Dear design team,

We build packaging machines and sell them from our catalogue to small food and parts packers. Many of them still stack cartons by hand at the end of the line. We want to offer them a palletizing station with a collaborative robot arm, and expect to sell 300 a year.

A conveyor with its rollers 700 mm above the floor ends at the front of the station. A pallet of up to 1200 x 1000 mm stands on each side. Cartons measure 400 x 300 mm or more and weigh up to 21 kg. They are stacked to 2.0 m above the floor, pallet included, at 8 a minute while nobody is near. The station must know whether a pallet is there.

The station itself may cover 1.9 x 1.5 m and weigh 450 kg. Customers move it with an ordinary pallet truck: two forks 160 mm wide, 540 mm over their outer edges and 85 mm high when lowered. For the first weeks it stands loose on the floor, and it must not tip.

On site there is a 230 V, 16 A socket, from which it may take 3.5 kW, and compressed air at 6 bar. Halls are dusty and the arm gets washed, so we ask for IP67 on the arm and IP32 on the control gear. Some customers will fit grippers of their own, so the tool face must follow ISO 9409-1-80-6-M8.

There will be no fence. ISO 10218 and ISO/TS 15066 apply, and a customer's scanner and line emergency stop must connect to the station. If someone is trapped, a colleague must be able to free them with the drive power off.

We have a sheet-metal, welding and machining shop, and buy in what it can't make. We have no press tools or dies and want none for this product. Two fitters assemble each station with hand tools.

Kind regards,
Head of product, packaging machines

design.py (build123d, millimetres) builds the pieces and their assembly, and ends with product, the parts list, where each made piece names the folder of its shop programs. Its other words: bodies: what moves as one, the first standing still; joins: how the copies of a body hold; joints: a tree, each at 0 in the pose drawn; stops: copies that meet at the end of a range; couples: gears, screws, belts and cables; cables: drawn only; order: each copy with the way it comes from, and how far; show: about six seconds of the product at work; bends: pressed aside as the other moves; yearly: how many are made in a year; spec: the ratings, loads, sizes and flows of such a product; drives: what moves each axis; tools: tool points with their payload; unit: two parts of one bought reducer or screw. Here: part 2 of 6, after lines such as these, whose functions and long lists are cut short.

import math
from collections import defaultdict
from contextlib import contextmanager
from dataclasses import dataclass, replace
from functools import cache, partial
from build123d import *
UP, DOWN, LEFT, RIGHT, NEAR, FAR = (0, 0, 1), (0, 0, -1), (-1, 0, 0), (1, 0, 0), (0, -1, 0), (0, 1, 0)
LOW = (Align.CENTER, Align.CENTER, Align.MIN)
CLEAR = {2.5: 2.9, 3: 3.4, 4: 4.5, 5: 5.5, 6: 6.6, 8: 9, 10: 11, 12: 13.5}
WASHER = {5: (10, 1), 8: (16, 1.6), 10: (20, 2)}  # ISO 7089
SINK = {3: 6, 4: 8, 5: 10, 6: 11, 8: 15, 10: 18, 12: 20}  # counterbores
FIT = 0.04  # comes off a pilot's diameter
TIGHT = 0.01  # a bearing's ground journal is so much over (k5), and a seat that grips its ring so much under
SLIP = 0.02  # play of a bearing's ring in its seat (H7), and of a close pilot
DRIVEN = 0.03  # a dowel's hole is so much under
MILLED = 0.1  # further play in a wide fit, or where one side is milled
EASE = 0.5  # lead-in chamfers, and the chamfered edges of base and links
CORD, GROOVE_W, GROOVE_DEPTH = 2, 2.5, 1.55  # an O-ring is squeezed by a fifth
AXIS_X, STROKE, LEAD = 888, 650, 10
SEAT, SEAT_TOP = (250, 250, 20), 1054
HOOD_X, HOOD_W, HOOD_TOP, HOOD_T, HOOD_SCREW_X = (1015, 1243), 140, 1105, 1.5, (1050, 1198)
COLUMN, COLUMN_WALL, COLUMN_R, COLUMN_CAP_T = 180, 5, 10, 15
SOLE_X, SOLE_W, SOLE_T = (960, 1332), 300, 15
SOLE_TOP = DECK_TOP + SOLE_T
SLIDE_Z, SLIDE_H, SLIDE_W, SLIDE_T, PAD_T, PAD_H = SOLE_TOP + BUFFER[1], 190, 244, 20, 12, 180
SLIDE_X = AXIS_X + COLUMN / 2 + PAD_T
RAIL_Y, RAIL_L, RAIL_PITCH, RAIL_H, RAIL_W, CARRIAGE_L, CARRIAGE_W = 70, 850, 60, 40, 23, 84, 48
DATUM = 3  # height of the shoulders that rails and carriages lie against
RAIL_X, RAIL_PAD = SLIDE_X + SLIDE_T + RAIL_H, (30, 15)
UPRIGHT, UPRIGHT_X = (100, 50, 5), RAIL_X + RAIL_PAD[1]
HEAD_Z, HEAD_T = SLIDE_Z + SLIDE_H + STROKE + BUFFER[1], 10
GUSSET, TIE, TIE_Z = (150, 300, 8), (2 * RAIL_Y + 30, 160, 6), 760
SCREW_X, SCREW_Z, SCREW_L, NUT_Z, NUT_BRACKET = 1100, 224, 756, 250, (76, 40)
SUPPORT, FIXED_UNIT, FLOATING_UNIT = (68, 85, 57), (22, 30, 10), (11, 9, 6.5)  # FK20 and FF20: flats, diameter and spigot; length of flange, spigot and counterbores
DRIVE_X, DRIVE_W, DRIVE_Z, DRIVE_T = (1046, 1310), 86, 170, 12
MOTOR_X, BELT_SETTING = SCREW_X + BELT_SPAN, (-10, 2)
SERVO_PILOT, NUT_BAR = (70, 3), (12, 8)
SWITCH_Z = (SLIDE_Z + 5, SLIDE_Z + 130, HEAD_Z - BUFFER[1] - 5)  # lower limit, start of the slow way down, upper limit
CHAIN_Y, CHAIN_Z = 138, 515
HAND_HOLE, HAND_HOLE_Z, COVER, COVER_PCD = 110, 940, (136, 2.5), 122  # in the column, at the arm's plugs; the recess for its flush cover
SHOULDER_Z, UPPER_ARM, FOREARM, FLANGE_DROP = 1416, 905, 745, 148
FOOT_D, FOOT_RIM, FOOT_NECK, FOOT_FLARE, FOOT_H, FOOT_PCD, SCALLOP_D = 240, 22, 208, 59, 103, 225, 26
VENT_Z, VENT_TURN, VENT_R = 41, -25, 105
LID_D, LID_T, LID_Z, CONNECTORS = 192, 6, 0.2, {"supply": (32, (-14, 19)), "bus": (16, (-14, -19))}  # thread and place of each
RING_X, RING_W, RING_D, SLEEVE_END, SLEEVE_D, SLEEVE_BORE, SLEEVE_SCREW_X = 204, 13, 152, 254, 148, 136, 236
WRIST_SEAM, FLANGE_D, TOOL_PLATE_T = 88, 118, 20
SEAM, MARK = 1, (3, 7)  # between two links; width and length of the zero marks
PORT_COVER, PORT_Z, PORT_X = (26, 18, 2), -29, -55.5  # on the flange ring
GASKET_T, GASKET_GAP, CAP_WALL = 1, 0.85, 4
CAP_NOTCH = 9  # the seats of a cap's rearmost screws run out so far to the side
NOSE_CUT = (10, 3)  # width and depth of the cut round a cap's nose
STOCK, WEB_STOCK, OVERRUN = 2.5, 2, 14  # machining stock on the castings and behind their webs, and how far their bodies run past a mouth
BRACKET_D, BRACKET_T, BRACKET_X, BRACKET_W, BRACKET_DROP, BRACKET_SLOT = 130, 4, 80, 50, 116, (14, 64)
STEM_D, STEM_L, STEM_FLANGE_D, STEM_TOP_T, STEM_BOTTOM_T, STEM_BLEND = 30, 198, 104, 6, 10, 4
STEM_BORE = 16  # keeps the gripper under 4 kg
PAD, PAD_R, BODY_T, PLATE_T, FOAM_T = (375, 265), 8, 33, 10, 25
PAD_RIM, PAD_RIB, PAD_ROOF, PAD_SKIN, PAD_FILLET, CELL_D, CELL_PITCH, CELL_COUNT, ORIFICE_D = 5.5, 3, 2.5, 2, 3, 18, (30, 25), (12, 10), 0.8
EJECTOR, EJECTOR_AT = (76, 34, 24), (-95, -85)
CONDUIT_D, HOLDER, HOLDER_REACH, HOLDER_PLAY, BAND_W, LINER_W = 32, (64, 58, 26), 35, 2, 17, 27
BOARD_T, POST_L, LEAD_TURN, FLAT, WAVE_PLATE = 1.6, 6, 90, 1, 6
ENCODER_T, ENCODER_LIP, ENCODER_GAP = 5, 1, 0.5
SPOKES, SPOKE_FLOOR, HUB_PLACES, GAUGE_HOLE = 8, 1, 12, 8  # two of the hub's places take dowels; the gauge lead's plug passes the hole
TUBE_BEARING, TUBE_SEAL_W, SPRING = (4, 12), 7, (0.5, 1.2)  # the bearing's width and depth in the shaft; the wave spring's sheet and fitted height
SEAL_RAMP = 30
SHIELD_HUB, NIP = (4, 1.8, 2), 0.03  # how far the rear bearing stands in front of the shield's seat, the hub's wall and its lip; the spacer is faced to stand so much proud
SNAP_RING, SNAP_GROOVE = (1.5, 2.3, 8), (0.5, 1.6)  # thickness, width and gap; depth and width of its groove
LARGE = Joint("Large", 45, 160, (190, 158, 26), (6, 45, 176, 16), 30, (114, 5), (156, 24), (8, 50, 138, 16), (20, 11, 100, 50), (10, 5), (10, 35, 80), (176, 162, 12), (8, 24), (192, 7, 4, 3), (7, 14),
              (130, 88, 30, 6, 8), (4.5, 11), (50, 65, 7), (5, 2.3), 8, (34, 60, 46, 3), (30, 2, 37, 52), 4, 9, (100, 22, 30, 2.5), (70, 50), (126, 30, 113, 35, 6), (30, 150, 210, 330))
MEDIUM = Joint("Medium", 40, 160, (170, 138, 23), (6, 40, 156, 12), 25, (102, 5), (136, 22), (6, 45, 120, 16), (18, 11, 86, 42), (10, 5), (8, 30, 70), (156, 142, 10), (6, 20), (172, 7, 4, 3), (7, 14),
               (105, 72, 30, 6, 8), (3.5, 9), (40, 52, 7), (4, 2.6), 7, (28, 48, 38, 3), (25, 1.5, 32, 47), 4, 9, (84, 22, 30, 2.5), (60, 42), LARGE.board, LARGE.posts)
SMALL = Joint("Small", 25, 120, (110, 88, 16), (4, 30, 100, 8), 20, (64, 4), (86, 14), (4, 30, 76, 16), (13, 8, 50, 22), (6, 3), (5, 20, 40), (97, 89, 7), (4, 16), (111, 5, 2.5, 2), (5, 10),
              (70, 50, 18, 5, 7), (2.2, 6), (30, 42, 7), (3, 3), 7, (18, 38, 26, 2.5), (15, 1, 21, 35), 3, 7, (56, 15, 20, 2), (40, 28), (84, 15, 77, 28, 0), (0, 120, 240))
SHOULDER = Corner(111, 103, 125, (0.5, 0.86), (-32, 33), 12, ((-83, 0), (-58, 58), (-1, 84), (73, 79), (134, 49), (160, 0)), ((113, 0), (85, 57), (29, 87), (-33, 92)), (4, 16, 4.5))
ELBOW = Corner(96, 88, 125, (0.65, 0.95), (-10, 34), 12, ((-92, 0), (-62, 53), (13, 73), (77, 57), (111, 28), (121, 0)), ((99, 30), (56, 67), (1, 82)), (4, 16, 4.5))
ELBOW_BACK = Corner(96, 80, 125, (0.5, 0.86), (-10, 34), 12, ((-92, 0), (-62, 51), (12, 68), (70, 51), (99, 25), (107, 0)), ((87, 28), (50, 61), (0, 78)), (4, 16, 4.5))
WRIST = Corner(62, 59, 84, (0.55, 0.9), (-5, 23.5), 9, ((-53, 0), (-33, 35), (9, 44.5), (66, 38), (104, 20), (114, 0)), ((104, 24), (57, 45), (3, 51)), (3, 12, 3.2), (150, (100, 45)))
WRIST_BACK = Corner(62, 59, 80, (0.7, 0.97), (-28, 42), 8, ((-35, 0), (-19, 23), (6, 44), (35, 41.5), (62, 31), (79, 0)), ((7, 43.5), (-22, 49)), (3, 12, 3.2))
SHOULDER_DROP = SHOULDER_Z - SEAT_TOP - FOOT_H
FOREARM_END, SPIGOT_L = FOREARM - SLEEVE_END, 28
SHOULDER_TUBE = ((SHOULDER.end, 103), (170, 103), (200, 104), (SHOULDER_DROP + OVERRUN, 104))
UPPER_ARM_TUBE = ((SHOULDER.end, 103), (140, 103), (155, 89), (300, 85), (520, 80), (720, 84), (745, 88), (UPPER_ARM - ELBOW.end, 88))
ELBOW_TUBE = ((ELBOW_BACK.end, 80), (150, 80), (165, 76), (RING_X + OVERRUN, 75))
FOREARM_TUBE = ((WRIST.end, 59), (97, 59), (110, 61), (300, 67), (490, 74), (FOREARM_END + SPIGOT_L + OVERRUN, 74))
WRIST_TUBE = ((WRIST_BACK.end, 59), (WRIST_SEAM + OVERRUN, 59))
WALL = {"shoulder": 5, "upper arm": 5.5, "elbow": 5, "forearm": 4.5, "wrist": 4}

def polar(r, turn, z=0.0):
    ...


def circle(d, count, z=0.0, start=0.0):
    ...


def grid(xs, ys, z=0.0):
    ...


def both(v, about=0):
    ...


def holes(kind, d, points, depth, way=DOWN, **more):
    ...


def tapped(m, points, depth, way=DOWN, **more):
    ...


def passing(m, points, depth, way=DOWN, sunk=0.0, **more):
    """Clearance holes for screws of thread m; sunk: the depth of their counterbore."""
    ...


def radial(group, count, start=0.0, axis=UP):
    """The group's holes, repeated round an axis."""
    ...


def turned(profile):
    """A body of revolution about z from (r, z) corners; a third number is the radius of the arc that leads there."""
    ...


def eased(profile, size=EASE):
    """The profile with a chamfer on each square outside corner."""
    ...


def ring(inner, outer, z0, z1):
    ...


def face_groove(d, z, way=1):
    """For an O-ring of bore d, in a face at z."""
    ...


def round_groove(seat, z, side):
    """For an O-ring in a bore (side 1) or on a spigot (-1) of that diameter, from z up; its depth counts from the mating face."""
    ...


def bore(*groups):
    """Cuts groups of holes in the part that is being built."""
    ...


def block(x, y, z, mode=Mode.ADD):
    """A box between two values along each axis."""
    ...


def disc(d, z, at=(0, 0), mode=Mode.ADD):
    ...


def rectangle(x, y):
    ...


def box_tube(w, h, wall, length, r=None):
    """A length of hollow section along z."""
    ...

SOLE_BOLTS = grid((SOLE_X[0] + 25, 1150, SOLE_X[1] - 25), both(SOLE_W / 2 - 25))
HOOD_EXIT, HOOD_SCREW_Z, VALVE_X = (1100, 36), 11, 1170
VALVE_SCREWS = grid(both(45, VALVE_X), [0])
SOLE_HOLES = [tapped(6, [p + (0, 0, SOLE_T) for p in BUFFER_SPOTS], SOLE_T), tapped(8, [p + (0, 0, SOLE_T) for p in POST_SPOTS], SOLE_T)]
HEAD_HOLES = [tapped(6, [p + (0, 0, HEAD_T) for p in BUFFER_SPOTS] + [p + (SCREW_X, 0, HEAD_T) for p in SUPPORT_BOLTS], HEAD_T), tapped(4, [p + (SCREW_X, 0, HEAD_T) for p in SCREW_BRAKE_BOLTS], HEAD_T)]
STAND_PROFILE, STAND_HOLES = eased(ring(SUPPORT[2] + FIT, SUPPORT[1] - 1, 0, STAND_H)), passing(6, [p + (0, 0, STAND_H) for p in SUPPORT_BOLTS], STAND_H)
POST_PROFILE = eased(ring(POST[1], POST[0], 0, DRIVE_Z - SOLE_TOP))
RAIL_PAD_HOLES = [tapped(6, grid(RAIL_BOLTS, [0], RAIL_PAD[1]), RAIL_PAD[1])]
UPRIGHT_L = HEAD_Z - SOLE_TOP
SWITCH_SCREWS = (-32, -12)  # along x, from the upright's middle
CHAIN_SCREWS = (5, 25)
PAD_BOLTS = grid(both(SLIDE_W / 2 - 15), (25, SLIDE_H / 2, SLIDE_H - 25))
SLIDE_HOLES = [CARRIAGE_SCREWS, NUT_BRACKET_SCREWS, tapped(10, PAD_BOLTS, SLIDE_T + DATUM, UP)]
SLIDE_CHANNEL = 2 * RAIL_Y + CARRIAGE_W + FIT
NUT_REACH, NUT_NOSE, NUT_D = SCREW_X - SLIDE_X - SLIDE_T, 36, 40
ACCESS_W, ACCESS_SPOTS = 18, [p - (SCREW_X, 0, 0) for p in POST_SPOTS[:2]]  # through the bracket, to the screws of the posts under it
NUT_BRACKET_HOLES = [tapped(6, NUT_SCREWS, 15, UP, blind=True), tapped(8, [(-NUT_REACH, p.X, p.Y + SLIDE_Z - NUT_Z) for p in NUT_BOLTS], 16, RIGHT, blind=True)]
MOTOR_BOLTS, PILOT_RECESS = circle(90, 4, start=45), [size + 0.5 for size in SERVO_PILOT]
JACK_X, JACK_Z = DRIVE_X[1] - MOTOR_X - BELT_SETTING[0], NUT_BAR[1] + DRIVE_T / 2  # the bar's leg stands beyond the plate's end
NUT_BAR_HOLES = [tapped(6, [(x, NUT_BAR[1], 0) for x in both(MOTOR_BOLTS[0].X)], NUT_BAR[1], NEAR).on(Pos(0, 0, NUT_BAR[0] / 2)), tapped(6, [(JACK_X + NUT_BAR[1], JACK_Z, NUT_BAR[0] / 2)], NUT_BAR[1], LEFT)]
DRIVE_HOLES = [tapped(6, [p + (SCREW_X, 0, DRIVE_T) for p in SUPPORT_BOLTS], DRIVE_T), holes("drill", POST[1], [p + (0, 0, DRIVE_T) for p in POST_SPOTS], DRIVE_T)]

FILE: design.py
SLOT_X, SLOT_L = MOTOR_X + sum(BELT_SETTING) / 2, BELT_SETTING[1] - BELT_SETTING[0]
COLUMN_Z = SLIDE_Z + 12
COLUMN_L = SEAT_TOP - SEAT[2] - COLUMN_CAP_T - COLUMN_Z
CHAIN_END = (40, 190)  # the drag chain's moving end: x from the column's middle, height
COLUMN_HOLES = [tapped(4, [(x + CHAIN_END[0], COLUMN / 2, CHAIN_END[1] - COLUMN_Z) for x in both(10)], COLUMN_WALL, NEAR)]
COVER_SEAT = Plane((COVER[1] - COLUMN / 2, 0, HAND_HOLE_Z - COLUMN_Z), x_dir=UP, z_dir=LEFT).location
COVER_SCREWS, COVER_THREADS = passing(3, circle(COVER_PCD, 6, COVER[1]), COVER[1], cone=6.8), tapped(3, circle(COVER_PCD, 6), COLUMN_WALL - COVER[1]).on(COVER_SEAT)
SEAT_BOLTS = grid(both(56), both(56))
COLUMN_CAP_HOLES = [tapped(12, [p + (0, 0, COLUMN_CAP_T) for p in SEAT_BOLTS], COLUMN_CAP_T)]
FOOT_BOLTS, FOOT_DOWELS = circle(FOOT_PCD, 4, start=45), circle(216, 2, start=90)
SEAT_SCREWS = passing(12, [p + (0, 0, SEAT[2]) for p in SEAT_BOLTS], SEAT[2], cone=26.9)
SEAT_HOLES = [SEAT_SCREWS, tapped(10, [p + (0, 0, SEAT[2]) for p in FOOT_BOLTS], SEAT[2]), holes("ream", 8 - DRIVEN, [p + (0, 0, SEAT[2]) for p in FOOT_DOWELS], SEAT[2]),
              tapped(4, [p + (-AXIS_X, 0, SEAT[2]) for p in VALVE_SCREWS], 8, blind=True),
              *[tapped(4, [(x - AXIS_X, side * (HOOD_W / 2 - HOOD_T), HOOD_SCREW_Z) for x in HOOD_SCREW_X], 8, (0, -side, 0), blind=True) for side in both(1)]]
SEAT_BORE, SEAT_CHANNEL, SHELF_BAR = 100, (20, 15), 16


def make_lift_sole():
    with BuildPart() as sole:
        with BuildSketch():
            with Locations((sum(SOLE_X) / 2, 0)):
                RectangleRounded(SOLE_X[1] - SOLE_X[0], SOLE_W, 8)
            with Locations((SCREW_X, 0)):  # the screw's pulley comes off into this window
                Circle(40, mode=Mode.SUBTRACT)
        extrude(amount=SOLE_T)
        bore(passing(10, SOLE_BOLTS, SOLE_T, UP), *SOLE_HOLES)
    return sole.part


def upright_holes(side):
    """The near upright carries the limit switches, the far one the fixed end of the drag chain."""
    spots = [(x, z) for z in SWITCH_Z for x in SWITCH_SCREWS] if side < 0 else [(x, CHAIN_Z) for x in CHAIN_SCREWS]
    return [tapped(4, [(x, side * UPRIGHT[1] / 2, z - SOLE_TOP) for x, z in spots], UPRIGHT[2], (0, -side, 0))]


def make_upright(side):
    with BuildPart() as upright:
        box_tube(*UPRIGHT, UPRIGHT_L)
        bore(*upright_holes(side))
    return upright.part


def make_rail_pad():
    with BuildPart() as pad:
        Box(RAIL_L, *RAIL_PAD, align=LOW)
        block(both(RAIL_L / 2), (RAIL_W / 2 + SLIP, RAIL_PAD[0] / 2), (0, RAIL_PAD[1] + DATUM))
        bore(*RAIL_PAD_HOLES)
    return pad.part


def make_gusset():
    with BuildPart() as gusset:
        with BuildSketch():
            Polygon((12, 0), (GUSSET[0] - 20, 0), (GUSSET[0] - 20, 20), (20, GUSSET[1]), (0, GUSSET[1]), (0, 12), align=None)
        extrude(amount=GUSSET[2])
    return gusset.part


def make_tie_plate():
    with BuildPart() as tie:
        Box(*TIE, align=LOW)
    return tie.part


def make_lift_head():
    with BuildPart() as head:
        with BuildSketch():
            Polygon(*rectangle((SLIDE_X - 4, UPRIGHT_X + UPRIGHT[0] + 8), both(RAIL_Y + 33)), align=None)
            with Locations((SCREW_X, 0)):  # the screw's journal comes in from the side
                Circle(SUPPORT[2] / 2 + 1, mode=Mode.SUBTRACT)
                Rectangle(SCREW_X - SLIDE_X + 10, 22, align=(Align.MAX, Align.CENTER), mode=Mode.SUBTRACT)
        extrude(amount=HEAD_T)
        bore(*HEAD_HOLES)
    return head.part


def drive_blank():
    with BuildPart() as plate:
        with BuildSketch():
            with Locations((sum(DRIVE_X) / 2, 0)):
                RectangleRounded(DRIVE_X[1] - DRIVE_X[0], DRIVE_W, 5)
            with Locations((SCREW_X, 0)):
                Circle(SUPPORT[2] / 2 + 0.5, mode=Mode.SUBTRACT)
            with Locations((SLOT_X, 0)):  # the motor slides, to take the belt and to tighten it
                SlotCenterToCenter(SLOT_L, 48, mode=Mode.SUBTRACT)
                with Locations(*MOTOR_BOLTS):
                    SlotCenterToCenter(SLOT_L, 9, mode=Mode.SUBTRACT)
        extrude(amount=DRIVE_T)
        bore(*DRIVE_HOLES)
    return plate.part


def make_drive_plate():
    with BuildPart() as plate:
        add(drive_blank())
        with BuildSketch(Plane.XY.offset(DRIVE_T)):
            with Locations((SLOT_X, 0)):
                SlotCenterToCenter(SLOT_L, PILOT_RECESS[0])
        extrude(amount=-PILOT_RECESS[1], mode=Mode.SUBTRACT)
    return plate.part


def make_nut_bar(drilled=True):
    """Under the motor's slots. A jack screw in its leg bears on the plate's end, draws the belt tight and keeps it so."""
    (width, t), start, top = NUT_BAR, -MOTOR_BOLTS[0].X - 8, NUT_BAR[1] + DRIVE_T
    with BuildPart() as bar:
        with BuildSketch():
            Polygon((start, 0), (JACK_X + t, 0), (JACK_X + t, top), (JACK_X, top), (JACK_X, t), (start, t), align=None)
        extrude(amount=width)
        bore(*NUT_BAR_HOLES * drilled)
    return bar.part


def make_drive_post():
    with BuildPart() as post:
        add(turned(POST_PROFILE))
    return post.part


def make_bearing_stand():
    """It lifts the fixed bearing's spigot and lock nut clear of the pulley."""
    with BuildPart() as stand:
        add(turned(STAND_PROFILE))
        bore(STAND_HOLES)
    return stand.part


def make_slide():
    """The carriages lie against the walls of its channel."""
    with BuildPart() as slide:
        block(both(SLIDE_W / 2), (0, SLIDE_H), (0, SLIDE_T + DATUM))
        block(both(SLIDE_CHANNEL / 2), (0, SLIDE_H), (SLIDE_T, SLIDE_T + DATUM), Mode.SUBTRACT)
        bore(*SLIDE_HOLES)
    return slide.part


def make_nut_bracket():
    with BuildPart() as bracket:
        block((-NUT_REACH, NUT_NOSE), both(NUT_BRACKET[0] / 2), (0, NUT_BRACKET[1]))
        with BuildSketch():
            with Locations(*[p + (0, math.copysign(ACCESS_W / 2, p.Y), 0) for p in ACCESS_SPOTS]):
                SlotCenterToCenter(ACCESS_W, ACCESS_W, rotation=90)
        extrude(amount=NUT_BRACKET[1], mode=Mode.SUBTRACT)
        bore(holes("ream", NUT_D, [(0, 0, 0)], NUT_BRACKET[1], UP, cone=NUT_D + 2 * EASE), *NUT_BRACKET_HOLES)
    return bracket.part


def make_column():
    with BuildPart() as column:
        box_tube(COLUMN, COLUMN, COLUMN_WALL, COLUMN_L, COLUMN_R)
        bore(*COLUMN_HOLES, COVER_THREADS, holes("drill", HAND_HOLE, [(0, 0, COVER[1])], COLUMN_WALL, sink=COVER).on(COVER_SEAT))
    return column.part


def make_column_cover():
    """It lies flush in the column's face, so that no edge passes the pedestal's roof."""
    with BuildPart() as cover:
        disc(COVER[0] - 0.6, (0, COVER[1]))
        bore(COVER_SCREWS)
    return cover.part


def make_column_pad(t=PAD_T):
    with BuildPart() as pad:
        block(both(SLIDE_W / 2), both(PAD_H / 2, SLIDE_H / 2), (0, t))
        bore(passing(10, PAD_BOLTS, t, UP))
    return pad.part


def make_column_cap():
    with BuildPart() as cap:
        with BuildSketch():
            RectangleRounded(COLUMN, COLUMN, COLUMN_R)
            Circle(SEAT_BORE / 2 + 5, mode=Mode.SUBTRACT)
        extrude(amount=COLUMN_CAP_T)
        bore(*COLUMN_CAP_HOLES)
    return cap.part


def seat_blank():
    """With the shelf that carries hood and valves."""
    half, bars = HOOD_W / 2 - HOOD_T, [(SEAT[0] - SHELF_BAR) / 2] + [p.X - AXIS_X for p in VALVE_SCREWS]
    with BuildPart() as seat:
        with BuildSketch():
            RectangleRounded(SEAT[0], SEAT[1], 4)
            Polygon(*rectangle((0, HOOD_X[1] - 2 * HOOD_T - AXIS_X), both(half)), align=None)
            Circle(SEAT_BORE / 2, mode=Mode.SUBTRACT)
            for a, b in zip(bars, bars[1:]):
                with Locations(((a + b) / 2, 0)):
                    RectangleRounded(b - a - SHELF_BAR, 2 * (half - SHELF_BAR), 6, mode=Mode.SUBTRACT)
        extrude(amount=SEAT[2])
        bore(*SEAT_HOLES)
    return seat.part


def make_seat():
    """The gripper's air and the leads of valves and safety edge pass from the column to the hood in a channel underneath."""
    with BuildPart() as seat:
        add(seat_blank())
        block((0, SEAT[0] / 2 + 1), both(SEAT_CHANNEL[0] / 2), (0, SEAT_CHANNEL[1]), Mode.SUBTRACT)
    return seat.part


# Joint cartridges

def mount_spots(j, z):
    return circle(j.mount[2], j.mount[3], z, 180 / j.mount[3])


def tie_spots(j, z):
    return circle(j.mount[2], 4, z)


def output_spots(j, z):
    return circle(j.output[2], j.output[3], z, 180 / j.output[3])


def pin_spots(j, z):
    return circle(j.hub[2], 2, z)


def hub_spots(j, z):
    return [p for k, p in enumerate(circle(j.hub[2], HUB_PLACES, z)) if 2 * k % HUB_PLACES]


def nose_spots(j, z):
    return circle((j.shaft[0] + j.bearing[0]) / 2, 4, z)


def shield_spots(j, z):
    return circle(j.stator[0] + j.stator[4], 4, z, 45)


def brake_spots(j, z):
    return circle(j.brake[0] - j.small - 4, 3, z, 30)


def post_spots(j, z):
    return [polar(j.board[2] / 2, turn, z) for turn in j.posts]


def board_size(j):
    """The two larger joints share their drive board."""
    return SMALL if j is SMALL else LARGE


def socket_spots(j):
    """On the drive board. Of supply and bus, the last of each lies toward the link; the motor's socket hangs underneath; the wrist joints have a fused branch each."""
    if j is SMALL:
        return {"supply": [Vector(27, 5.5)], "bus": grid(both(27.5), [-2]), "motor": Vector(0, 33), "gauges": Vector(-27, 5), "encoder": Vector(-8, -32.5), "brake": Vector(8, -33)}
    return {"supply": grid(both(49), [9]), "bus": grid(both(49), [-6]), "motor": Vector(0, 52), "gauges": Vector(0, -20.5), "encoder": Vector(-8, -52), "brake": Vector(8, -52), "branch": grid(both(25), [-13])}


def board_gaps(j):
    """Notches as (width, y of the floor, corner radius): for the motor's plug, and for the leads of brake and encoder."""
    return [(22, 24, 3) if j is SMALL else (48, 41, 7), (10, 4 - j.board[0] / 2, 2)]


def cut_notch(width, floor, r, z):
    with BuildSketch(Plane.XY.offset(z[0])) as outline:
        with Locations((0, floor + math.copysign(20, floor))):
            RectangleRounded(width, 40, r)
    extrude(outline.sketch, amount=z[1] - z[0], mode=Mode.SUBTRACT)


def motor_housing_profile(j):
    """Its spigot centres the flexspline's flange; its nose takes the shaft seal, and behind a lip the wave spring and the front bearing."""
    seal, seat, rim, pilot, edge = j.bearing[1] / 2, (j.bearing[1] + SLIP) / 2, j.stator[0] / 2, (j.ring[1] - SLIP) / 2, (j.ring[0] - 0.5) / 2
    step_z, spring_z, stop_z = j.hat_z + 2, j.case_z - SPRING[1], j.lip_z + j.shaft_seal
    return eased([(seal, j.lip_z), (seal + 6, j.lip_z), (seal + 6, step_z), (pilot, step_z), (pilot, j.case_z), (edge, j.case_z), (edge, j.seat_z), (j.case_d / 2, j.seat_z), (j.case_d / 2, j.rear_z),
                  (rim + 0.025, j.rear_z), (rim + 0.025, j.stack_z), (rim - 1.5, j.stack_z), (rim - 1.5, j.wall_z), (seat, j.wall_z), (seat, spring_z), (seal - 2, spring_z), (seal - 2, stop_z), (seal, stop_z)])


def motor_housing_holes(j):
    return [passing(j.mount[0], mount_spots(j, j.case_z), j.seat[0], UP), tapped(j.small, tie_spots(j, j.case_z), j.seat[0], UP), tapped(j.small, shield_spots(j, j.rear_z), 2.25 * j.small, blind=True)]


def make_motor_housing(j):
    with BuildPart() as housing:
        add(turned(motor_housing_profile(j)))
        bore(*motor_housing_holes(j))
    return housing.part


def end_shield_profile(j):
    """The rear bearing goes in from the back, against the lip of a hub that stands inside the end winding."""
    seat, pilot, (_, wall, lip) = (j.bearing[1] + SLIP) / 2, (j.stator[0] - FIT) / 2, SHIELD_HUB
    return eased([(seat - lip, j.journal_z - lip), (seat + wall, j.journal_z - lip), (seat + wall, j.rear_z - 2), (pilot, j.rear_z - 2), (pilot, j.rear_z), (j.widest / 2, j.rear_z), (j.widest / 2, j.brake_z),
                  (seat, j.brake_z), (seat, j.journal_z), (seat - lip, j.journal_z)])


def end_shield_holes(j):
    return [passing(j.small, shield_spots(j, j.brake_z), j.shield), tapped(j.small, brake_spots(j, j.brake_z) + post_spots(j, j.brake_z), j.shield + 2),
            holes("drill", j.lead[1], [j.lead_at + (0, 0, j.brake_z)], j.shield + 2)]


def make_end_shield(j):
    with BuildPart() as shield:
        add(turned(end_shield_profile(j)))
        bore(*end_shield_holes(j))
    return shield.part


def spacer_profile(j):
    """The brake's screws draw its steel flange onto the spacer, and so clamp the rear bearing's outer ring against the shield's lip."""
    return eased(ring(j.bearing[1] - 2 * SHIELD_HUB[2], j.bearing[1] - MILLED, j.clip_z, j.brake_z + NIP), 0.3)


def make_bearing_spacer(j):
    with BuildPart() as spacer:
        add(turned(spacer_profile(j)))
    return spacer.part


def snap_groove(j):
    """For the ring behind the rear bearing's inner ring."""
    (depth, width), end = SNAP_GROOVE, j.clip_z + SNAP_RING[0]
    return ring(j.bearing[0] - 2 * depth, j.bearing[0] + 2, end - width, end)


def shaft_rounds(j):
    """What is ground, as (diameter, from, to): the nose with the seal's track, which the front bearing passes freely, and both journals."""
    journal = j.bearing[0] + TIGHT
    return [(j.bearing[0] - SLIP, j.nose_z, j.case_z - 1), (journal, j.case_z - 1, j.wall_z), (journal, j.journal_z, j.brake_z - 0.5)]


def shaft_cup(j):
    """The ground seat of the cable tube's bearing, in the tail."""
    return j.tube[2] - TIGHT, j.tail_z - TUBE_BEARING[1], j.tail_z


def rotor_shaft_profile(j, stock=0.0):
    """stock: what stays on the journals and in the cup until they are ground."""
    (track, _, track_end), (journal, _, _), (_, back, back_end) = shaft_rounds(j)
    inside, seat, tail, shoulder = j.shaft[0] / 2, (j.shaft[1] - FIT) / 2, (j.shaft[2] - SLIP) / 2, j.bearing[0] / 2 + 2
    cup_d, cup_z, _ = shaft_cup(j)
    r, cup, stack_end = journal / 2 + stock, cup_d / 2 - stock, j.stack_z + j.stator[2]
    nose = [(r, j.nose_z)] if stock else [(track / 2, j.nose_z), (track / 2, track_end), (r, track_end)]
    return eased([(inside, j.nose_z), *nose, (r, j.wall_z), (shoulder, j.wall_z), (shoulder, j.wall_z + 2), (seat + 2, j.wall_z + 2), (seat + 2, j.stack_z), (seat, j.stack_z), (seat, stack_end),
                  (shoulder, stack_end), (shoulder, back), (r, back), (r, back_end), (tail, back_end), (tail, j.tail_z), (cup, j.tail_z), (cup, cup_z), (inside, cup_z)])


def rotor_shaft_holes(j):
    return [tapped(j.shaft[3], nose_spots(j, j.nose_z), 7.5, UP, blind=True)]


def shaft_flats(j):
    """Two flats on the tail drive the brake's disc, which floats on them: how far they lie from the axis, and where they begin."""
    return j.shaft[2] / 2 - FLAT, j.brake_z


def make_rotor_shaft(j):
    flat, start = shaft_flats(j)
    with BuildPart() as shaft:
        add(turned(rotor_shaft_profile(j)))
        add(turned(snap_groove(j)), mode=Mode.SUBTRACT)
        for side in both(1):
            block((side * flat, side * j.shaft[2]), both(j.shaft[2]), (start, j.reader_z), Mode.SUBTRACT)
        bore(*rotor_shaft_holes(j))
    return shaft.part


def torque_sensor_profile(j):
    inside, seat, hub, pilot, back = j.tube[0] / 2 - j.tube[1], (j.tube[0] + SLIP) / 2, j.sensor[2] / 2, (j.sensor[3] - FIT) / 2, (j.back_d - SLIP) / 2
    return eased([(inside, j.hub_z - 3), (pilot, j.hub_z - 3), (pilot, j.hub_z), (hub, j.hub_z), (hub, j.rim_z), (j.spline[0] / 2, j.rim_z), (j.spline[0] / 2, j.spline_z), (back, j.spline_z),
                  (back, j.spline_z + 2), (seat, j.spline_z + 2), (seat, j.hub_z), (inside, j.hub_z)])


def torque_sensor_holes(j):
    through = j.sensor[0] + 2
    return [passing(j.output[0], output_spots(j, j.rim_z), j.sensor[1], UP), tapped(j.hub[0], hub_spots(j, j.hub_z), through, UP), holes("ream", j.pin[0] - DRIVEN, pin_spots(j, j.hub_z), through, UP)]


def sensor_slots(j):
    """The curved slots between the spokes: the angles of their ends' centres, and their depth. Their thin floors keep the grease in."""
    half = math.degrees(math.asin(sum(j.spoke) / 2 / j.spoke_r))
    return [(360 * k / SPOKES + half, 360 * (k + 1) / SPOKES - half) for k in range(SPOKES)], j.sensor[1] + 2 - SPOKE_FLOOR

def make_torque_sensor(j):
    """Opposite spokes share a bridge of gauges, so that weight and tilt cancel and the torque adds up: about 300 microstrain at the rated torque."""
    ends, depth = sensor_slots(j)
    with BuildPart() as sensor:
        add(turned(torque_sensor_profile(j)))
        with BuildSketch(Plane.XY.offset(j.rim_z)):
            for a, b in ends:
                SlotArc(Edge.make_circle(j.spoke_r, start_angle=a, end_angle=b), j.spoke[0])
        extrude(amount=depth, mode=Mode.SUBTRACT)
        bore(*torque_sensor_holes(j))
    return sensor.part


def cable_tube_profile(j, stock=0.0):
    """Ground to h6 from end to end: it stands on a shoulder in the sensor, and runs in a seal at the front and a bearing at the back."""
    return eased(ring(j.tube[0] - 2 * j.tube[1], j.tube[0] - TIGHT + 2 * stock, j.hub_z, j.output_ring_z + ENCODER_T - ENCODER_LIP), 0.3)


def make_cable_tube(j):
    with BuildPart() as tube:
        add(turned(cable_tube_profile(j)))
    return tube.part


HEAT_WALL, HEAT_LANDS, HEAT_GAP, HEAT_TOP = 2, (42, 22), 3, LARGE.board_z - LARGE.brake_z  # the board lies on what is left beyond both x and y of the lands
HEAT_PROFILE = eased([(LARGE.board[0] / 2 - HEAT_WALL, 0), (LARGE.board[0] / 2, 0), (LARGE.board[0] / 2, HEAT_TOP), (LARGE.board[1] / 2 + 2, HEAT_TOP),
                      (LARGE.board[1] / 2 + 2, HEAT_TOP - LARGE.board[4]), (LARGE.board[0] / 2 - HEAT_WALL, HEAT_TOP - LARGE.board[4])])
HEAT_SCREWS = passing(LARGE.small, post_spots(LARGE, HEAT_TOP), LARGE.board[4])
HEAT_NOTCHES = [(*board_gaps(LARGE)[0], 30), (20, board_gaps(LARGE)[1][1] + 2, 7, 18)]  # and how far down each goes
GAP_PAD, GAP_PAD_Y = (76, 16, 3.4), 33


def make_heat_sink():
    """A cup over brake and encoder: it takes the bridge's heat from under the drive board to the end shield, and so to the casting."""
    r, sunk = LARGE.board[0] / 2, (HEAT_TOP - HEAT_GAP, HEAT_TOP)
    with BuildPart() as cup:
        add(turned(HEAT_PROFILE))
        block(both(HEAT_LANDS[0]), both(r), sunk, Mode.SUBTRACT)
        block(both(r), both(HEAT_LANDS[1]), sunk, Mode.SUBTRACT)
        for *notch, depth in HEAT_NOTCHES:
            cut_notch(*notch, (HEAT_TOP - depth, HEAT_TOP))
        bore(HEAT_SCREWS)
    return cup.part


def make_drive_board(j):
    with BuildPart() as board:
        add(turned(ring(j.board[1], j.board[0], 0, BOARD_T)))
        cut_notch(*board_gaps(j)[1], (0, BOARD_T))
        bore(holes("drill", j.small + 0.3, post_spots(j, BOARD_T), BOARD_T))
        if j is not SMALL:  # the pegs of the sockets for motor and supply
            bore(holes("drill", 3, [socket_spots(j)["motor"] + (x, -3.2, BOARD_T) for x in both(19.4)], BOARD_T),
                 holes("drill", 1.8, [p + (5.6 * side, 8.2 * side, BOARD_T) for p, side in zip(socket_spots(j)["supply"], (1, -1))], BOARD_T))
    return board.part


# The two sides of a joint, in the cartridge's coordinates

def socket_profile(j):
    """What is machined away where a cartridge goes in: the seal's seat and the bearing's bore."""
    seal, bearing = j.seal[0] / 2, (j.ring[0] + MILLED) / 2
    return [(0, -OVERRUN - 1), (seal + 40, -OVERRUN - 1), (seal + 40, 0), (seal + EASE, 0), (seal, EASE), (seal, j.seal[1]), (bearing, j.seal[1]), (bearing, j.seat_z), (0, j.seat_z)]


def socket_holes(j):
    return [tapped(j.mount[0], mount_spots(j, j.seat_z), j.seat[1], UP)]


def seal_spigot(j):
    """The seat of the seal's track on the driven link."""
    return [(j.spigot_r, -SEAM), (j.spigot_r, j.seal[1] - EASE), (j.spigot_r - EASE, j.seal[1])]


def seal_track_profile(j, stock=0.0):
    """A hardened ring for the lip of the joint's seal, with the ramp that leads it in. stock: what stays on both diameters until they are ground."""
    lip, (_, top, ramp, wall), slope = j.link[0] / 2, j.seal, math.tan(math.radians(SEAL_RAMP))
    inside = lip - wall - stock
    return [(lip - wall + EASE, -SEAM), (lip + stock, -SEAM), (lip + stock, top - ramp - stock / slope), (lip - ramp * slope, top), (inside, top), (inside, EASE + stock - SEAM)]


def make_seal_track(j):
    with BuildPart() as track:
        add(turned(seal_track_profile(j)))
    return track.part


def spigot_profile(j):
    """What is machined away on the driven link: it keeps a spigot for the seal's track, and a web with a pilot bore for the torque sensor."""
    lip, pocket, pilot, top, spot = j.link[0] / 2, j.link[1] / 2, j.sensor[3] / 2, j.seal[1], spot_r(j)
    return [(0, OVERRUN + 1), (lip + 50, OVERRUN + 1), (lip + 50, -SEAM), *seal_spigot(j), (pocket, top), (pocket, j.hub_z), (pilot + EASE, j.hub_z), (pilot, j.hub_z - EASE),
            (pilot, j.web_z), (spot, j.web_z), (spot, j.web_z - STOCK - 1), (0, j.web_z - STOCK - 1)]


def spot_r(j):
    return (j.hub[2] + WASHER[j.hub[0]][0]) / 2 + 1


def gauge_hole_r(j):
    return spot_r(j) + GAUGE_HOLE / 2 + 0.5


def spigot_holes(j):
    """The pilot alone centres the link; both dowels lie in radial slots, and only set its angle."""
    return [passing(j.hub[0], hub_spots(j, j.hub_z), j.link[2]), holes("slot", j.pin[0] + FIT, pin_spots(j, j.hub_z), j.link[2]),
            holes("drill", GAUGE_HOLE, [polar(gauge_hole_r(j), 180, j.hub_z)], j.link[2] + WEB_STOCK)]


HUB_RING = {LARGE: 8, MEDIUM: 5, SMALL: 2.5}  # thickness


def make_hub_ring(j):
    """Under the hub screws of a cast link, where washers would press too hard on the casting."""
    t = HUB_RING[j]
    return make_drilled(eased(ring(j.sensor[3] + 2, 2 * spot_r(j) - 3, j.web_z - t, j.web_z)), passing(j.hub[0], hub_spots(j, j.web_z), t))


def socket_core(j):
    """A socket as cast: how deep its ring reaches, and the room through it, which the widest of motor and boards passes."""
    wide, narrow = j.ring[0] / 2 - STOCK, j.widest / 2 + 2.5
    return j.ledge_z, [(0, -OVERRUN - 1), (wide, -OVERRUN - 1), (wide, j.seat_z - STOCK), (narrow, j.seat_z - STOCK), (narrow, j.ledge_z + 1), (0, j.ledge_z + 1)]


def spigot_core(j):
    wide, narrow = j.link[1] / 2 - STOCK, j.sensor[3] / 2 - STOCK
    return j.web_z - WEB_STOCK, [(0, OVERRUN + 1), (wide, OVERRUN + 1), (wide, j.hub_z + STOCK), (narrow, j.hub_z + STOCK), (narrow, j.web_z - 3), (0, j.web_z - 3)]


# Sculpted links. A row is a section: its inner point x, z, its outer point x, z, and its half width.

def corner_spans(c, wall):
    b, t, m, end = c.barrel - wall, c.tube - wall, c.mouth, c.end
    steer = ((0, 0), (0.3, c.full[0]), (0.6, c.full[1]))
    rows = [(b, (m - t) * i - m, -b, (m + t) * o - m, b) for i, o in steer]
    rows += [(end - (end - b) * i, -t, end - (end + b) * o, t, half) for (i, o), half in zip(steer[::-1], (b, t, t))]
    return [[(b, -m - OVERRUN, -b, -m - OVERRUN, b), rows[0]], rows]


def swept(spans):
    """A smooth body of oval sections; each span flows from its first row to its last, steered by those between."""
    weights = [1, 1 / 3, 1 / 3, 1]
    oval = lambda row, side: [(row[0], 0, row[1]), (row[0], 2 * side * row[4], row[1]), (row[2], 2 * side * row[4], row[3]), (row[2], 0, row[3])]
    faces = [Face.make_bezier_surface([oval(row, side) for row in rows], [weights] * len(rows)) for rows in spans for side in both(1)]
    faces += [Face(Wire([Edge.make_bezier(*oval(row, side), weights=weights) for side in both(1)])) for row in (spans[0][0], spans[-1][-1])]
    return Solid(Shell(faces))


def seam_plane(c):
    slope = math.radians(c.seam[1])
    return Plane((c.seam[0], 0, 0), x_dir=(math.cos(slope), 0, math.sin(slope)), z_dir=(-math.sin(slope), 0, math.cos(slope)))


def beyond_seam(c, start):
    """All that lies on the cap's side, from so far above the seam."""
    return seam_plane(c).location * Solid.make_box(500, 300, 200, Plane((-220, -150, start)))


def opening_wire(c, level, less=0.0):
    half = [Vector(u, y) for u, y in c.opening]
    middle = (half[0] + half[-1]) / 2
    spots = [p - (p - middle).normalized() * less for p in half + [Vector(p.X, -p.Y) for p in half[-2:0:-1]]]
    return Wire([Edge.make_spline([seam_plane(c).from_local_coords((p.X, p.Y, level)) for p in spots], periodic=True)])


def opening_prism(c, start, end, less=0.0):
    return Solid.extrude(Face(opening_wire(c, start, less)), seam_plane(c).z_dir * (end - start))


def cap_screw_spots(c, lift):
    slope = math.tan(math.radians(c.seam[1]))
    return [Vector(x, side, (x - c.seam[0]) * slope + lift) for x, y in c.screws for side in sorted({-y, y})]


def rim_holes(c):
    """Each thread starts in a flat spot on the slanted rim."""
    m, slope = c.screw[0], math.radians(c.seam[1])
    spot = m + 1
    drop = GASKET_GAP / math.cos(slope) + spot / 2 * math.tan(slope) + 0.2
    return [tapped(m, cap_screw_spots(c, -drop), round(c.rim / math.cos(slope) + 0.5), sink=(spot, 0), above=2 * drop)]


def cap_holes(c):
    m, grip = c.screw[0], c.screw[2]
    return [holes("drill", CLEAR[m], cap_screw_spots(c, grip), grip + m / 2, sink=(SINK[m], 0), above=40)]


@dataclass(frozen=True)
class Link:
    """A cast link: its corners, the tube between, and its mouths as (place, radius of the ring, depth and room as cast, what is machined away, holes)."""

    wall: float
    corners: tuple
    tube: tuple
    mouths: tuple
    marks: tuple = ()
    lips: tuple = ()  # the mouths' outer edges, which are chamfered: (place with z into the metal, radius)

    def skin(self, wall=0.0):
        spans = corner_spans(self.corners[0][0], wall) + [[(x, wall - r, x, r - wall, r - wall) for x, r in self.tube]]
        for corner, place in self.corners[1:]:
            far = place.position.X
            spans += [[(far - a, b, far - c, d, half) for a, b, c, d, half in rows[::-1]] for rows in corner_spans(corner, wall)[::-1]]
        return swept(spans)

    def room(self):
        """The hollow as cast: a wall's thickness inside the skin, less the rims under the caps and the rings in the mouths."""
        with BuildPart() as room:
            add(self.skin(self.wall))
            for corner, place in self.corners:
                add(place * (beyond_seam(corner, -GASKET_GAP - corner.rim) - opening_prism(corner, -GASKET_GAP - corner.rim - 1, 2 * STOCK)), mode=Mode.SUBTRACT)
            for place, radius, (depth, through), _, _ in self.mouths:
                add(place * turned(ring(0, 2 * radius, through[0][1], depth)), mode=Mode.SUBTRACT)
                add(place * turned(through))
        return room.part

    def holes(self):
        return [h.on(place) for c, place in self.corners for h in rim_holes(c)] + [h.on(mouth[0]) for mouth in self.mouths for h in mouth[4]] + list(self.marks)


def socket(j, place, radius):
    return place, radius, socket_core(j), socket_profile(j), socket_holes(j)


def spigot(j, place, radius):
    return place, radius, spigot_core(j), spigot_profile(j), spigot_holes(j)


def barrel_socket(c):
    return Pos(0, 0, -c.mouth)


def barrel_spigot(c):
    return Pos(0, 0, -c.mouth) * Rot(180, 0, 0)


def zero_mark(r, turn, z=0.0, way=UP):
    """A notch that runs from a seam along a link of that radius; the joint is set to zero by it."""
    return holes("drill", MARK[0], [polar(r + 0.2, turn, z)], MARK[1], way, blind=True, flat=True)


def tube_end(x):
    """At the end of a link's tube, with z looking into the link."""
    return Pos(x, 0, 0) * Rot(0, -90, 0)


def barrel_lip(c, back=0, place=Location()):
    return place * Pos(0, 0, back - c.mouth), c.barrel


def tube_lip(x, tube):
    return tube_end(x), tube[-1][1]


# The elbow housing ends in a flange for the sleeve, and the forearm in a spigot that goes into the sleeve
SLEEVE_PILOT, SLEEVE_WEB, SLEEVE_PCD, ELBOW_FLANGE = 96, 10, 116, 16
ELBOW_END = (tube_end(RING_X), 73, (ELBOW_FLANGE, ring(0, SLEEVE_PILOT - 2 * STOCK, -OVERRUN - 1, ELBOW_FLANGE + 1)),
             [(0, -OVERRUN - 1), (100, -OVERRUN - 1), (100, 0), (SLEEVE_PILOT / 2 + EASE, 0), (SLEEVE_PILOT / 2, EASE), (SLEEVE_PILOT / 2, 5), (0, 5)], [tapped(8, circle(SLEEVE_PCD, 8, start=22.5), ELBOW_FLANGE, UP)])
FOREARM_BORE, SPIGOT_R = 116, (SLEEVE_BORE - FIT - MILLED) / 2
FOREARM_SPIGOT = (tube_end(FOREARM_END), 72, (8, ring(0, FOREARM_BORE, -SPIGOT_L - OVERRUN - 1, 9)),
                  [(0, -SPIGOT_L - OVERRUN - 1), (100, -SPIGOT_L - OVERRUN - 1), (100, 0), (SPIGOT_R, 0), (SPIGOT_R, EASE - SPIGOT_L), (SPIGOT_R - EASE, -SPIGOT_L), (0, -SPIGOT_L)],
                  [radial(tapped(6, [(SPIGOT_R, 0, SLEEVE_SCREW_X - SLEEVE_END)], SPIGOT_R - FOREARM_BORE / 2 + 0.5, LEFT), 8, 22.5)])
ELBOW_CORNER = Pos(UPPER_ARM, 0, 0) * Rot(0, 0, 180)
SHOULDER_LINK = Link(WALL["shoulder"], ((SHOULDER, Location()),), SHOULDER_TUBE, (spigot(LARGE, barrel_spigot(SHOULDER), SHOULDER.barrel), socket(LARGE, tube_end(SHOULDER_DROP), 102)),
                     lips=(barrel_lip(SHOULDER, SEAM), tube_lip(SHOULDER_DROP, SHOULDER_TUBE)))
UPPER_ARM_LINK = Link(WALL["upper arm"], ((SHOULDER, Location()), (ELBOW, ELBOW_CORNER)), UPPER_ARM_TUBE,
                      (socket(LARGE, barrel_socket(SHOULDER), SHOULDER.barrel), socket(MEDIUM, ELBOW_CORNER * barrel_socket(ELBOW), ELBOW.barrel)),
                      lips=(barrel_lip(SHOULDER), barrel_lip(ELBOW, place=ELBOW_CORNER)))
ELBOW_LINK = Link(WALL["elbow"], ((ELBOW_BACK, Location()),), ELBOW_TUBE, (spigot(MEDIUM, barrel_spigot(ELBOW_BACK), ELBOW_BACK.barrel), ELBOW_END), (zero_mark(75, 180).on(ELBOW_END[0]),),
                  lips=(barrel_lip(ELBOW_BACK, SEAM), tube_lip(RING_X, ELBOW_TUBE)))
FOREARM_LINK = Link(WALL["forearm"], ((WRIST, Location()),), FOREARM_TUBE, (socket(SMALL, barrel_socket(WRIST), WRIST.barrel), FOREARM_SPIGOT), (zero_mark(SLEEVE_D / 2, 0).on(FOREARM_SPIGOT[0]),),
                    lips=(barrel_lip(WRIST),))
WRIST_LINK = Link(WALL["wrist"], ((WRIST_BACK, Location()),), WRIST_TUBE, (spigot(SMALL, barrel_spigot(WRIST_BACK), WRIST_BACK.barrel), socket(SMALL, tube_end(WRIST_SEAM), 58)),
                  (zero_mark(WRIST_BACK.tube, 180).on(tube_end(WRIST_SEAM)),), lips=(barrel_lip(WRIST_BACK, SEAM), tube_lip(WRIST_SEAM, WRIST_TUBE)))


def cast_link(link):
    with BuildPart() as casting:
        add(link.skin())
        add(link.room(), mode=Mode.SUBTRACT)
        for corner, place in link.corners:
            add(place * beyond_seam(corner, -GASKET_GAP), mode=Mode.SUBTRACT)
        for place, _, _, machined, _ in link.mouths:
            add(place * turned(machined), mode=Mode.SUBTRACT)
        for place, r in link.lips:
            add(place * turned([(r - 2 * EASE, -EASE), (r + 2 * EASE, -EASE), (r + 2 * EASE, 3 * EASE)]), mode=Mode.SUBTRACT)
        bore(*link.holes())
    return casting.part


def make_shoulder_housing():
    return cast_link(SHOULDER_LINK)


def make_upper_arm():
    return cast_link(UPPER_ARM_LINK)


def make_elbow_housing():
    return cast_link(ELBOW_LINK)


def make_forearm():
    return cast_link(FOREARM_LINK)


def make_wrist_housing():
    return cast_link(WRIST_LINK)


def corner_skin(c, wall=0.0):
    tube = FOREARM_TUBE if c is WRIST else ((c.end, c.tube), (c.end + 60, c.tube))
    return Link(0, ((c, Location()),), tube, ()).skin(wall)


def cap_room(c, start=-1.0):
    """The cap's hollow: a wall inside its skin, and drafted up from the rim's opening."""
    with BuildPart() as room:
        add(corner_skin(c, CAP_WALL))
        add(Solid.make_loft([opening_wire(c, start, 0.04 * start), opening_wire(c, 100, 4)], ruled=True), mode=Mode.INTERSECT)
    return room.part


def nose_line(c):
    tip, (u, y) = c.nose
    return Edge.make_bezier((u, -y), (2 * tip - u, 0), (u, y))


def nose_offcut(c):
    """In the cap's plane. The nose would run out to a knife edge, so it ends 3 short, in a land of 1.2"""
    tip, (u, y) = c.nose
    with BuildPart() as offcut:
        with BuildSketch():
            with BuildLine():
                add(nose_line(c))
                Polyline((u, y), (tip + NOSE_CUT[0], y), (tip + NOSE_CUT[0], -y), (u, -y))
            make_face()
        extrude(amount=NOSE_CUT[1], both=True)
    return offcut.part


def make_cap(c):
    with BuildPart() as cap:
        add(corner_skin(c))
        add(beyond_seam(c, 0), mode=Mode.INTERSECT)
        if c.nose:
            add(seam_plane(c).location * nose_offcut(c), mode=Mode.SUBTRACT)
        add(cap_room(c), mode=Mode.SUBTRACT)
        screws = cap_holes(c)[0]
        for p, _ in screws.spots[-2:]:
            with BuildSketch(Plane(p + (0, math.copysign(CAP_NOTCH / 2, p.Y), 0))):
                SlotCenterToCenter(CAP_NOTCH, screws.sink[0], rotation=90)
            extrude(amount=screws.above + 20, mode=Mode.SUBTRACT)
        bore(replace(screws, spots=screws.spots[:-2]), replace(screws, spots=screws.spots[-2:], sink=(), above=0))
    return cap.part


@cache
def seam_face(c):
    """The skin's section at the seam, laid flat."""
    plane = seam_plane(c)
    return plane.to_local_coords((corner_skin(c) & beyond_seam(c, 0)).faces().filter_by(GeomType.PLANE)[0])


def make_cap_gasket(c):
    plane = seam_plane(c)
    with BuildPart() as gasket:
        extrude(seam_face(c), amount=GASKET_T, dir=DOWN)
        if c.nose:
            add(nose_offcut(c), mode=Mode.SUBTRACT)
        extrude(plane.to_local_coords(Face(opening_wire(c, 1))), amount=GASKET_T + 2, dir=DOWN, mode=Mode.SUBTRACT)
        spots = [plane.to_local_coords(p) for p in cap_screw_spots(c, -0.6)]
        bore(holes("drill", 1.5 * c.screw[0], [(p.X, p.Y, 0) for p in spots], GASKET_T))
    return gasket.part


def driven_side(j):
    """The inner and upper outline of a turned link on a joint's output, up and over its spigot and down to under its web."""
    pocket, pilot = j.link[1] / 2, j.sensor[3] / 2
    return [*seal_spigot(j), (pocket, j.seal[1]), (pocket, j.hub_z), (pilot, j.hub_z), (pilot, j.web_z)]


def turned_link_holes(j):
    return [replace(h, depth=j.link[2]) for h in spigot_holes(j)]


FOOT_ROOM, LID_BOLTS, FOOT_EARTH = 170, circle(181, 4), Vector(0, 70, LARGE.web_z)
FOOT_PROFILE = eased([(FOOT_ROOM / 2, LID_Z + LID_T - FOOT_H), (LID_D / 2, LID_Z + LID_T - FOOT_H), (LID_D / 2, -FOOT_H), (FOOT_D / 2, -FOOT_H), (FOOT_D / 2, FOOT_RIM - FOOT_H), (FOOT_D / 2 - 3, FOOT_RIM - FOOT_H), (FOOT_NECK / 2, FOOT_FLARE - FOOT_H, 62), (FOOT_NECK / 2, -SEAM),
                      *driven_side(LARGE), (FOOT_ROOM / 2, LARGE.web_z)])
FOOT_SCREWS = passing(10, [p + (0, 0, FOOT_RIM - FOOT_H - 1) for p in FOOT_BOLTS], FOOT_RIM - 1)
SCALLOPS = holes("drill", SCALLOP_D, circle(FOOT_NECK + SCALLOP_D + 0.5, 4, FOOT_FLARE - FOOT_H, 45), FOOT_FLARE - FOOT_RIM + 1, blind=True, flat=True)
VENT_HOLE = tapped(12, [(VENT_R, 0, VENT_Z - FOOT_H)], VENT_R - FOOT_ROOM / 2 + 0.5, LEFT, sink=(20, 0), above=10).on(Rot(0, 0, VENT_TURN))
# One of the seat's dowels places the foot, and the other turns it, in a slot that points at the first
FOOT_LOCATORS = [holes(kind, d, [p - (0, 0, FOOT_H)], 14, UP, blind=True, along=FAR) for p, (kind, d) in zip(FOOT_DOWELS, (("ream", 8), ("slot", 8 + SLIP)))]
FOOT_HOLES = [*turned_link_holes(LARGE), FOOT_SCREWS, tapped(4, [p + (0, 0, LID_Z + LID_T - FOOT_H) for p in LID_BOLTS], 11, UP, blind=True), tapped(4, [FOOT_EARTH], 6, UP, blind=True), VENT_HOLE]


def make_foot():
    with BuildPart() as foot:
        add(turned(FOOT_PROFILE))
        bore(*FOOT_HOLES, *FOOT_LOCATORS, SCALLOPS)
    return foot.part


LID_PROFILE, LID_GROOVE = eased(ring(0, LID_D - MILLED, 0, LID_T)), round_groove(LID_D, (LID_T - GROOVE_W) / 2, -1)
LID_HOLES = [holes("drill", d + 0.5, [(*at, LID_T)], LID_T, flat=True) for d, at in CONNECTORS.values()]
LID_SCREWS = passing(4, LID_BOLTS, LID_T, UP, cone=9)


def make_foot_lid():
    """Seals the arm from the column and carries its connectors."""
    with BuildPart() as lid:
        add(turned(LID_PROFILE))
        add(turned(LID_GROOVE), mode=Mode.SUBTRACT)
        bore(*LID_HOLES, LID_SCREWS)
    return lid.part


RING_PROFILE = eased(ring(SLEEVE_BORE + 6, RING_D, 0, RING_W))
SLEEVE_PROFILE = eased([(SLEEVE_PILOT / 2 - 4, -4), ((SLEEVE_PILOT - FIT - MILLED) / 2, -4), ((SLEEVE_PILOT - FIT - MILLED) / 2, 0), ((SLEEVE_BORE + 6 - FIT - MILLED) / 2, 0), ((SLEEVE_BORE + 6 - FIT - MILLED) / 2, RING_W), (SLEEVE_D / 2, RING_W),
                        (SLEEVE_D / 2, SLEEVE_END - RING_X), (SLEEVE_BORE / 2, SLEEVE_END - RING_X), (SLEEVE_BORE / 2, SLEEVE_WEB), (SLEEVE_PILOT / 2 - 4, SLEEVE_WEB)])
SLEEVE_SCREWS = passing(8, circle(SLEEVE_PCD, 8, SLEEVE_WEB, 22.5), SLEEVE_WEB)
SLEEVE_O_RING, SLEEVE_GROOVE = 132, round_groove(SLEEVE_BORE - MILLED, FOREARM - FOREARM_END - SPIGOT_L - RING_X + 2, 1)
SLEEVE_SIDE_SCREWS = radial(passing(6, [(SLEEVE_D / 2 - 0.4, 0, SLEEVE_SCREW_X - RING_X)], 6, LEFT, cone=13.44), 8, 22.5)  # under the band clamp


def make_forearm_ring():
    with BuildPart() as red:
        add(turned(RING_PROFILE))
    return red.part


def make_forearm_sleeve():
    with BuildPart() as sleeve:
        add(turned(SLEEVE_PROFILE))
        add([turned(face_groove(SLEEVE_O_RING, 0)), turned(SLEEVE_GROOVE)], mode=Mode.SUBTRACT)
        bore(SLEEVE_SCREWS, SLEEVE_SIDE_SCREWS)
        add([Plane(p, z_dir=-w).location * turned([(0, 0), (6.72, 0), (7.72, 1), (0, 1)]) for p, w in SLEEVE_SIDE_SCREWS.spots], mode=Mode.SUBTRACT)
    return sleeve.part


FLANGE_END, FLANGE_ROOM = WRIST_SEAM - FLANGE_DROP + TOOL_PLATE_T, 92
FLANGE_PROFILE = eased([(FLANGE_ROOM / 2, FLANGE_END), (FLANGE_D / 2, FLANGE_END), (FLANGE_D / 2, -SEAM), *driven_side(SMALL), (FLANGE_ROOM / 2, SMALL.web_z)])
PLATE_BOLTS, TOOL_BOLTS, TOOL_PILOT, TOOL_RECESS = circle(105, 6, start=30), circle(80, 6, start=30), 50, 6  # the face is ISO 9409-1-80-6-M8
TOOL_RIM = (100, 8)  # diameter and height; the heads of the plate's screws notch it
FLANGE_HOLES = [*turned_link_holes(SMALL), zero_mark(FLANGE_D / 2, -64, -SEAM, DOWN), tapped(4, [p + (0, 0, FLANGE_END) for p in PLATE_BOLTS], 10, UP, blind=True)]
PORT_SEAT = Plane((PORT_X, 0, PORT_Z), x_dir=NEAR, z_dir=LEFT)
PORT_HOLE, PORT_SCREW = tapped(3, [PORT_SEAT.origin], 5, RIGHT, blind=True), passing(3, [(0, 0, PORT_COVER[2])], PORT_COVER[2], cone=6.8)
COLLAR_BORE, COLLAR_TOP, COLLAR_FLOOR = 66, 30, 12  # on the plate's back: it keeps the tool's holes blind and carries an O-ring
COLLAR_GROOVE = round_groove(FLANGE_ROOM, COLLAR_TOP - 4, -1)
TOOL_PLATE_OUTLINE = [(TOOL_RIM[0] / 2, 0), (TOOL_RIM[0] / 2, TOOL_RIM[1]), (FLANGE_D / 2, TOOL_RIM[1]), (FLANGE_D / 2, TOOL_PLATE_T), ((FLANGE_ROOM - FIT - MILLED) / 2, TOOL_PLATE_T), ((FLANGE_ROOM - FIT - MILLED) / 2, COLLAR_TOP), (0, COLLAR_TOP)]
TOOL_PLATE_PROFILE = eased([(0, TOOL_RECESS), (TOOL_PILOT / 2, TOOL_RECESS), (TOOL_PILOT / 2, 0), *TOOL_PLATE_OUTLINE])
TOOL_PLATE_SCREWS = passing(4, PLATE_BOLTS, TOOL_PLATE_T, UP, sunk=TOOL_RIM[1] + 4.5)
TOOL_PLATE_HOLES = [TOOL_PLATE_SCREWS, tapped(8, TOOL_BOLTS, 12, UP, blind=True), holes("ream", 8, [(-40, 0, 0)], 10, UP, blind=True)]


def make_flange_ring():
    with BuildPart() as flange_ring:
        add(turned(FLANGE_PROFILE))
        with BuildSketch(PORT_SEAT):
            RectangleRounded(*PORT_COVER[:2], 3)
        extrude(amount=FLANGE_D / 2, mode=Mode.SUBTRACT)
        bore(*FLANGE_HOLES, PORT_HOLE)
    return flange_ring.part


def make_port_cover():
    with BuildPart() as cover:
        with BuildSketch():
            RectangleRounded(PORT_COVER[0] - 0.6, PORT_COVER[1] - 0.6, 3)
        extrude(amount=PORT_COVER[2])
        bore(PORT_SCREW)
    return cover.part


def make_tool_plate():
    with BuildPart() as plate:
        add(turned(TOOL_PLATE_PROFILE))
        disc(COLLAR_BORE, (COLLAR_FLOOR, COLLAR_TOP), mode=Mode.SUBTRACT)
        add(turned(COLLAR_GROOVE), mode=Mode.SUBTRACT)
        bore(*TOOL_PLATE_HOLES)
    return plate.part


# Gripper

STEM_PILOT = TOOL_PILOT - MILLED  # its play takes up the scatter between pilot and dowel
STEM_WAIST, STEM_END = (STEM_BOTTOM_T, STEM_L - STEM_TOP_T), STEM_L + BRACKET_T + 4
STEM_PROFILE = eased([*ring(STEM_BORE, STEM_FLANGE_D, 0, STEM_WAIST[0])[:3], (STEM_D / 2 + STEM_BLEND, STEM_WAIST[0]), (STEM_D / 2, STEM_WAIST[0] + STEM_BLEND, STEM_BLEND),
                      (STEM_D / 2, STEM_WAIST[1] - STEM_BLEND), (STEM_D / 2 + STEM_BLEND, STEM_WAIST[1], STEM_BLEND), (STEM_FLANGE_D / 2, STEM_WAIST[1]), (STEM_FLANGE_D / 2, STEM_L),
                      (STEM_PILOT / 2, STEM_L), (STEM_PILOT / 2, STEM_END), (STEM_BORE / 2, STEM_END)])
STEM_TOP_SCREWS = passing(8, [p + (0, 0, STEM_WAIST[1]) for p in TOOL_BOLTS], STEM_TOP_T, UP)
STEM_DOWEL = holes("ream", 8 - DRIVEN, [(-40, 0, STEM_WAIST[1])], STEM_TOP_T, UP)
STEM_BOLTS = grid(both(32), both(26))
STEM_SCREWS = passing(6, [p + (0, 0, STEM_BOTTOM_T) for p in STEM_BOLTS], STEM_BOTTOM_T)
HOLDER_Z = HOLDER[2] / 2 - BRACKET_DROP
EJECTOR_BOLTS, BLOW_OFF_AT = grid(both(30, EJECTOR_AT[0]), [EJECTOR_AT[1]]), (-165, -85)
# Inside the pad. Four ribs cross under the stem's screws and part it into nine chambers, each as (size, corner radius, places).
RIB_X, RIB_Y = both(STEM_BOLTS[-1].X), both(STEM_BOLTS[-1].Y)
SPANS = [[(2 * ribs[1] - PAD_RIB, [0]), (size / 2 - PAD_RIM - ribs[1] - PAD_RIB / 2, both((size / 2 - PAD_RIM + ribs[1] + PAD_RIB / 2) / 2))] for size, ribs in zip(PAD, (RIB_X, RIB_Y))]
CHAMBERS = [((w, h), 16 if len(xs) + len(ys) == 4 else 11, grid(xs, ys)) for w, xs in SPANS[0] for h, ys in SPANS[1]]
# A strip in the roof of the first corner chamber takes the threads of ejector and fitting.
STRIP_W, STRIP_T, (CORNER, CORNER_R, (STRIP_AT, *PLAIN_CORNERS)) = 18, 12, CHAMBERS[-1]
BESIDE_STRIP = [((CORNER[0], abs(b - a)), CORNER_R, [Vector(STRIP_AT.X, (a + b) / 2)]) for a, b in zip(both(CORNER[1] / 2, STRIP_AT.Y), both(STRIP_W / 2, EJECTOR_AT[1]))]
BODY_POCKETS = [(BODY_T - STRIP_T, (CORNER, CORNER_R, [STRIP_AT]))] + [(BODY_T - PAD_ROOF, pocket) for pocket in (*CHAMBERS[:-1], (CORNER, CORNER_R, PLAIN_CORNERS), *BESIDE_STRIP)]
RIB_GAP = (20, 10)  # the chambers share their vacuum
RIB_GAPS = [(x, y, 0) for x in RIB_X for _, ys in SPANS[1] for y in ys] + [(x, y, 90) for y in RIB_Y for _, xs in SPANS[0] for x in xs]
CELLS = grid(*[[(k - (count - 1) / 2) * pitch for k in range(count)] for pitch, count in zip(CELL_PITCH, CELL_COUNT)])
ORIFICES = holes("drill", ORIFICE_D, CELLS, PAD_SKIN, UP)
PAD_BOLTS_AT = grid(*[(*both(size / 2 - 8), *ribs) for size, ribs in zip(PAD, (RIB_X, RIB_Y))])
PAD_SCREWS = passing(3, PAD_BOLTS_AT, PLATE_T, UP, cone=6.8)  # the foam's adhesive seals their heads
BODY_HOLES = [tapped(3, PAD_BOLTS_AT, 7, UP, blind=True), tapped(6, [p + (0, 0, BODY_T) for p in STEM_BOLTS], 13, blind=True), tapped(4, [p + (0, 0, BODY_T) for p in EJECTOR_BOLTS], 7, blind=True),
              tapped(10, [(*BLOW_OFF_AT, BODY_T)], STRIP_T), holes("drill", 12, [(*EJECTOR_AT, BODY_T)], STRIP_T)]
SEAL_LINE = (PAD[0] - PAD_RIM, PAD[1] - PAD_RIM, PAD_R + 2 - PAD_RIM / 2)
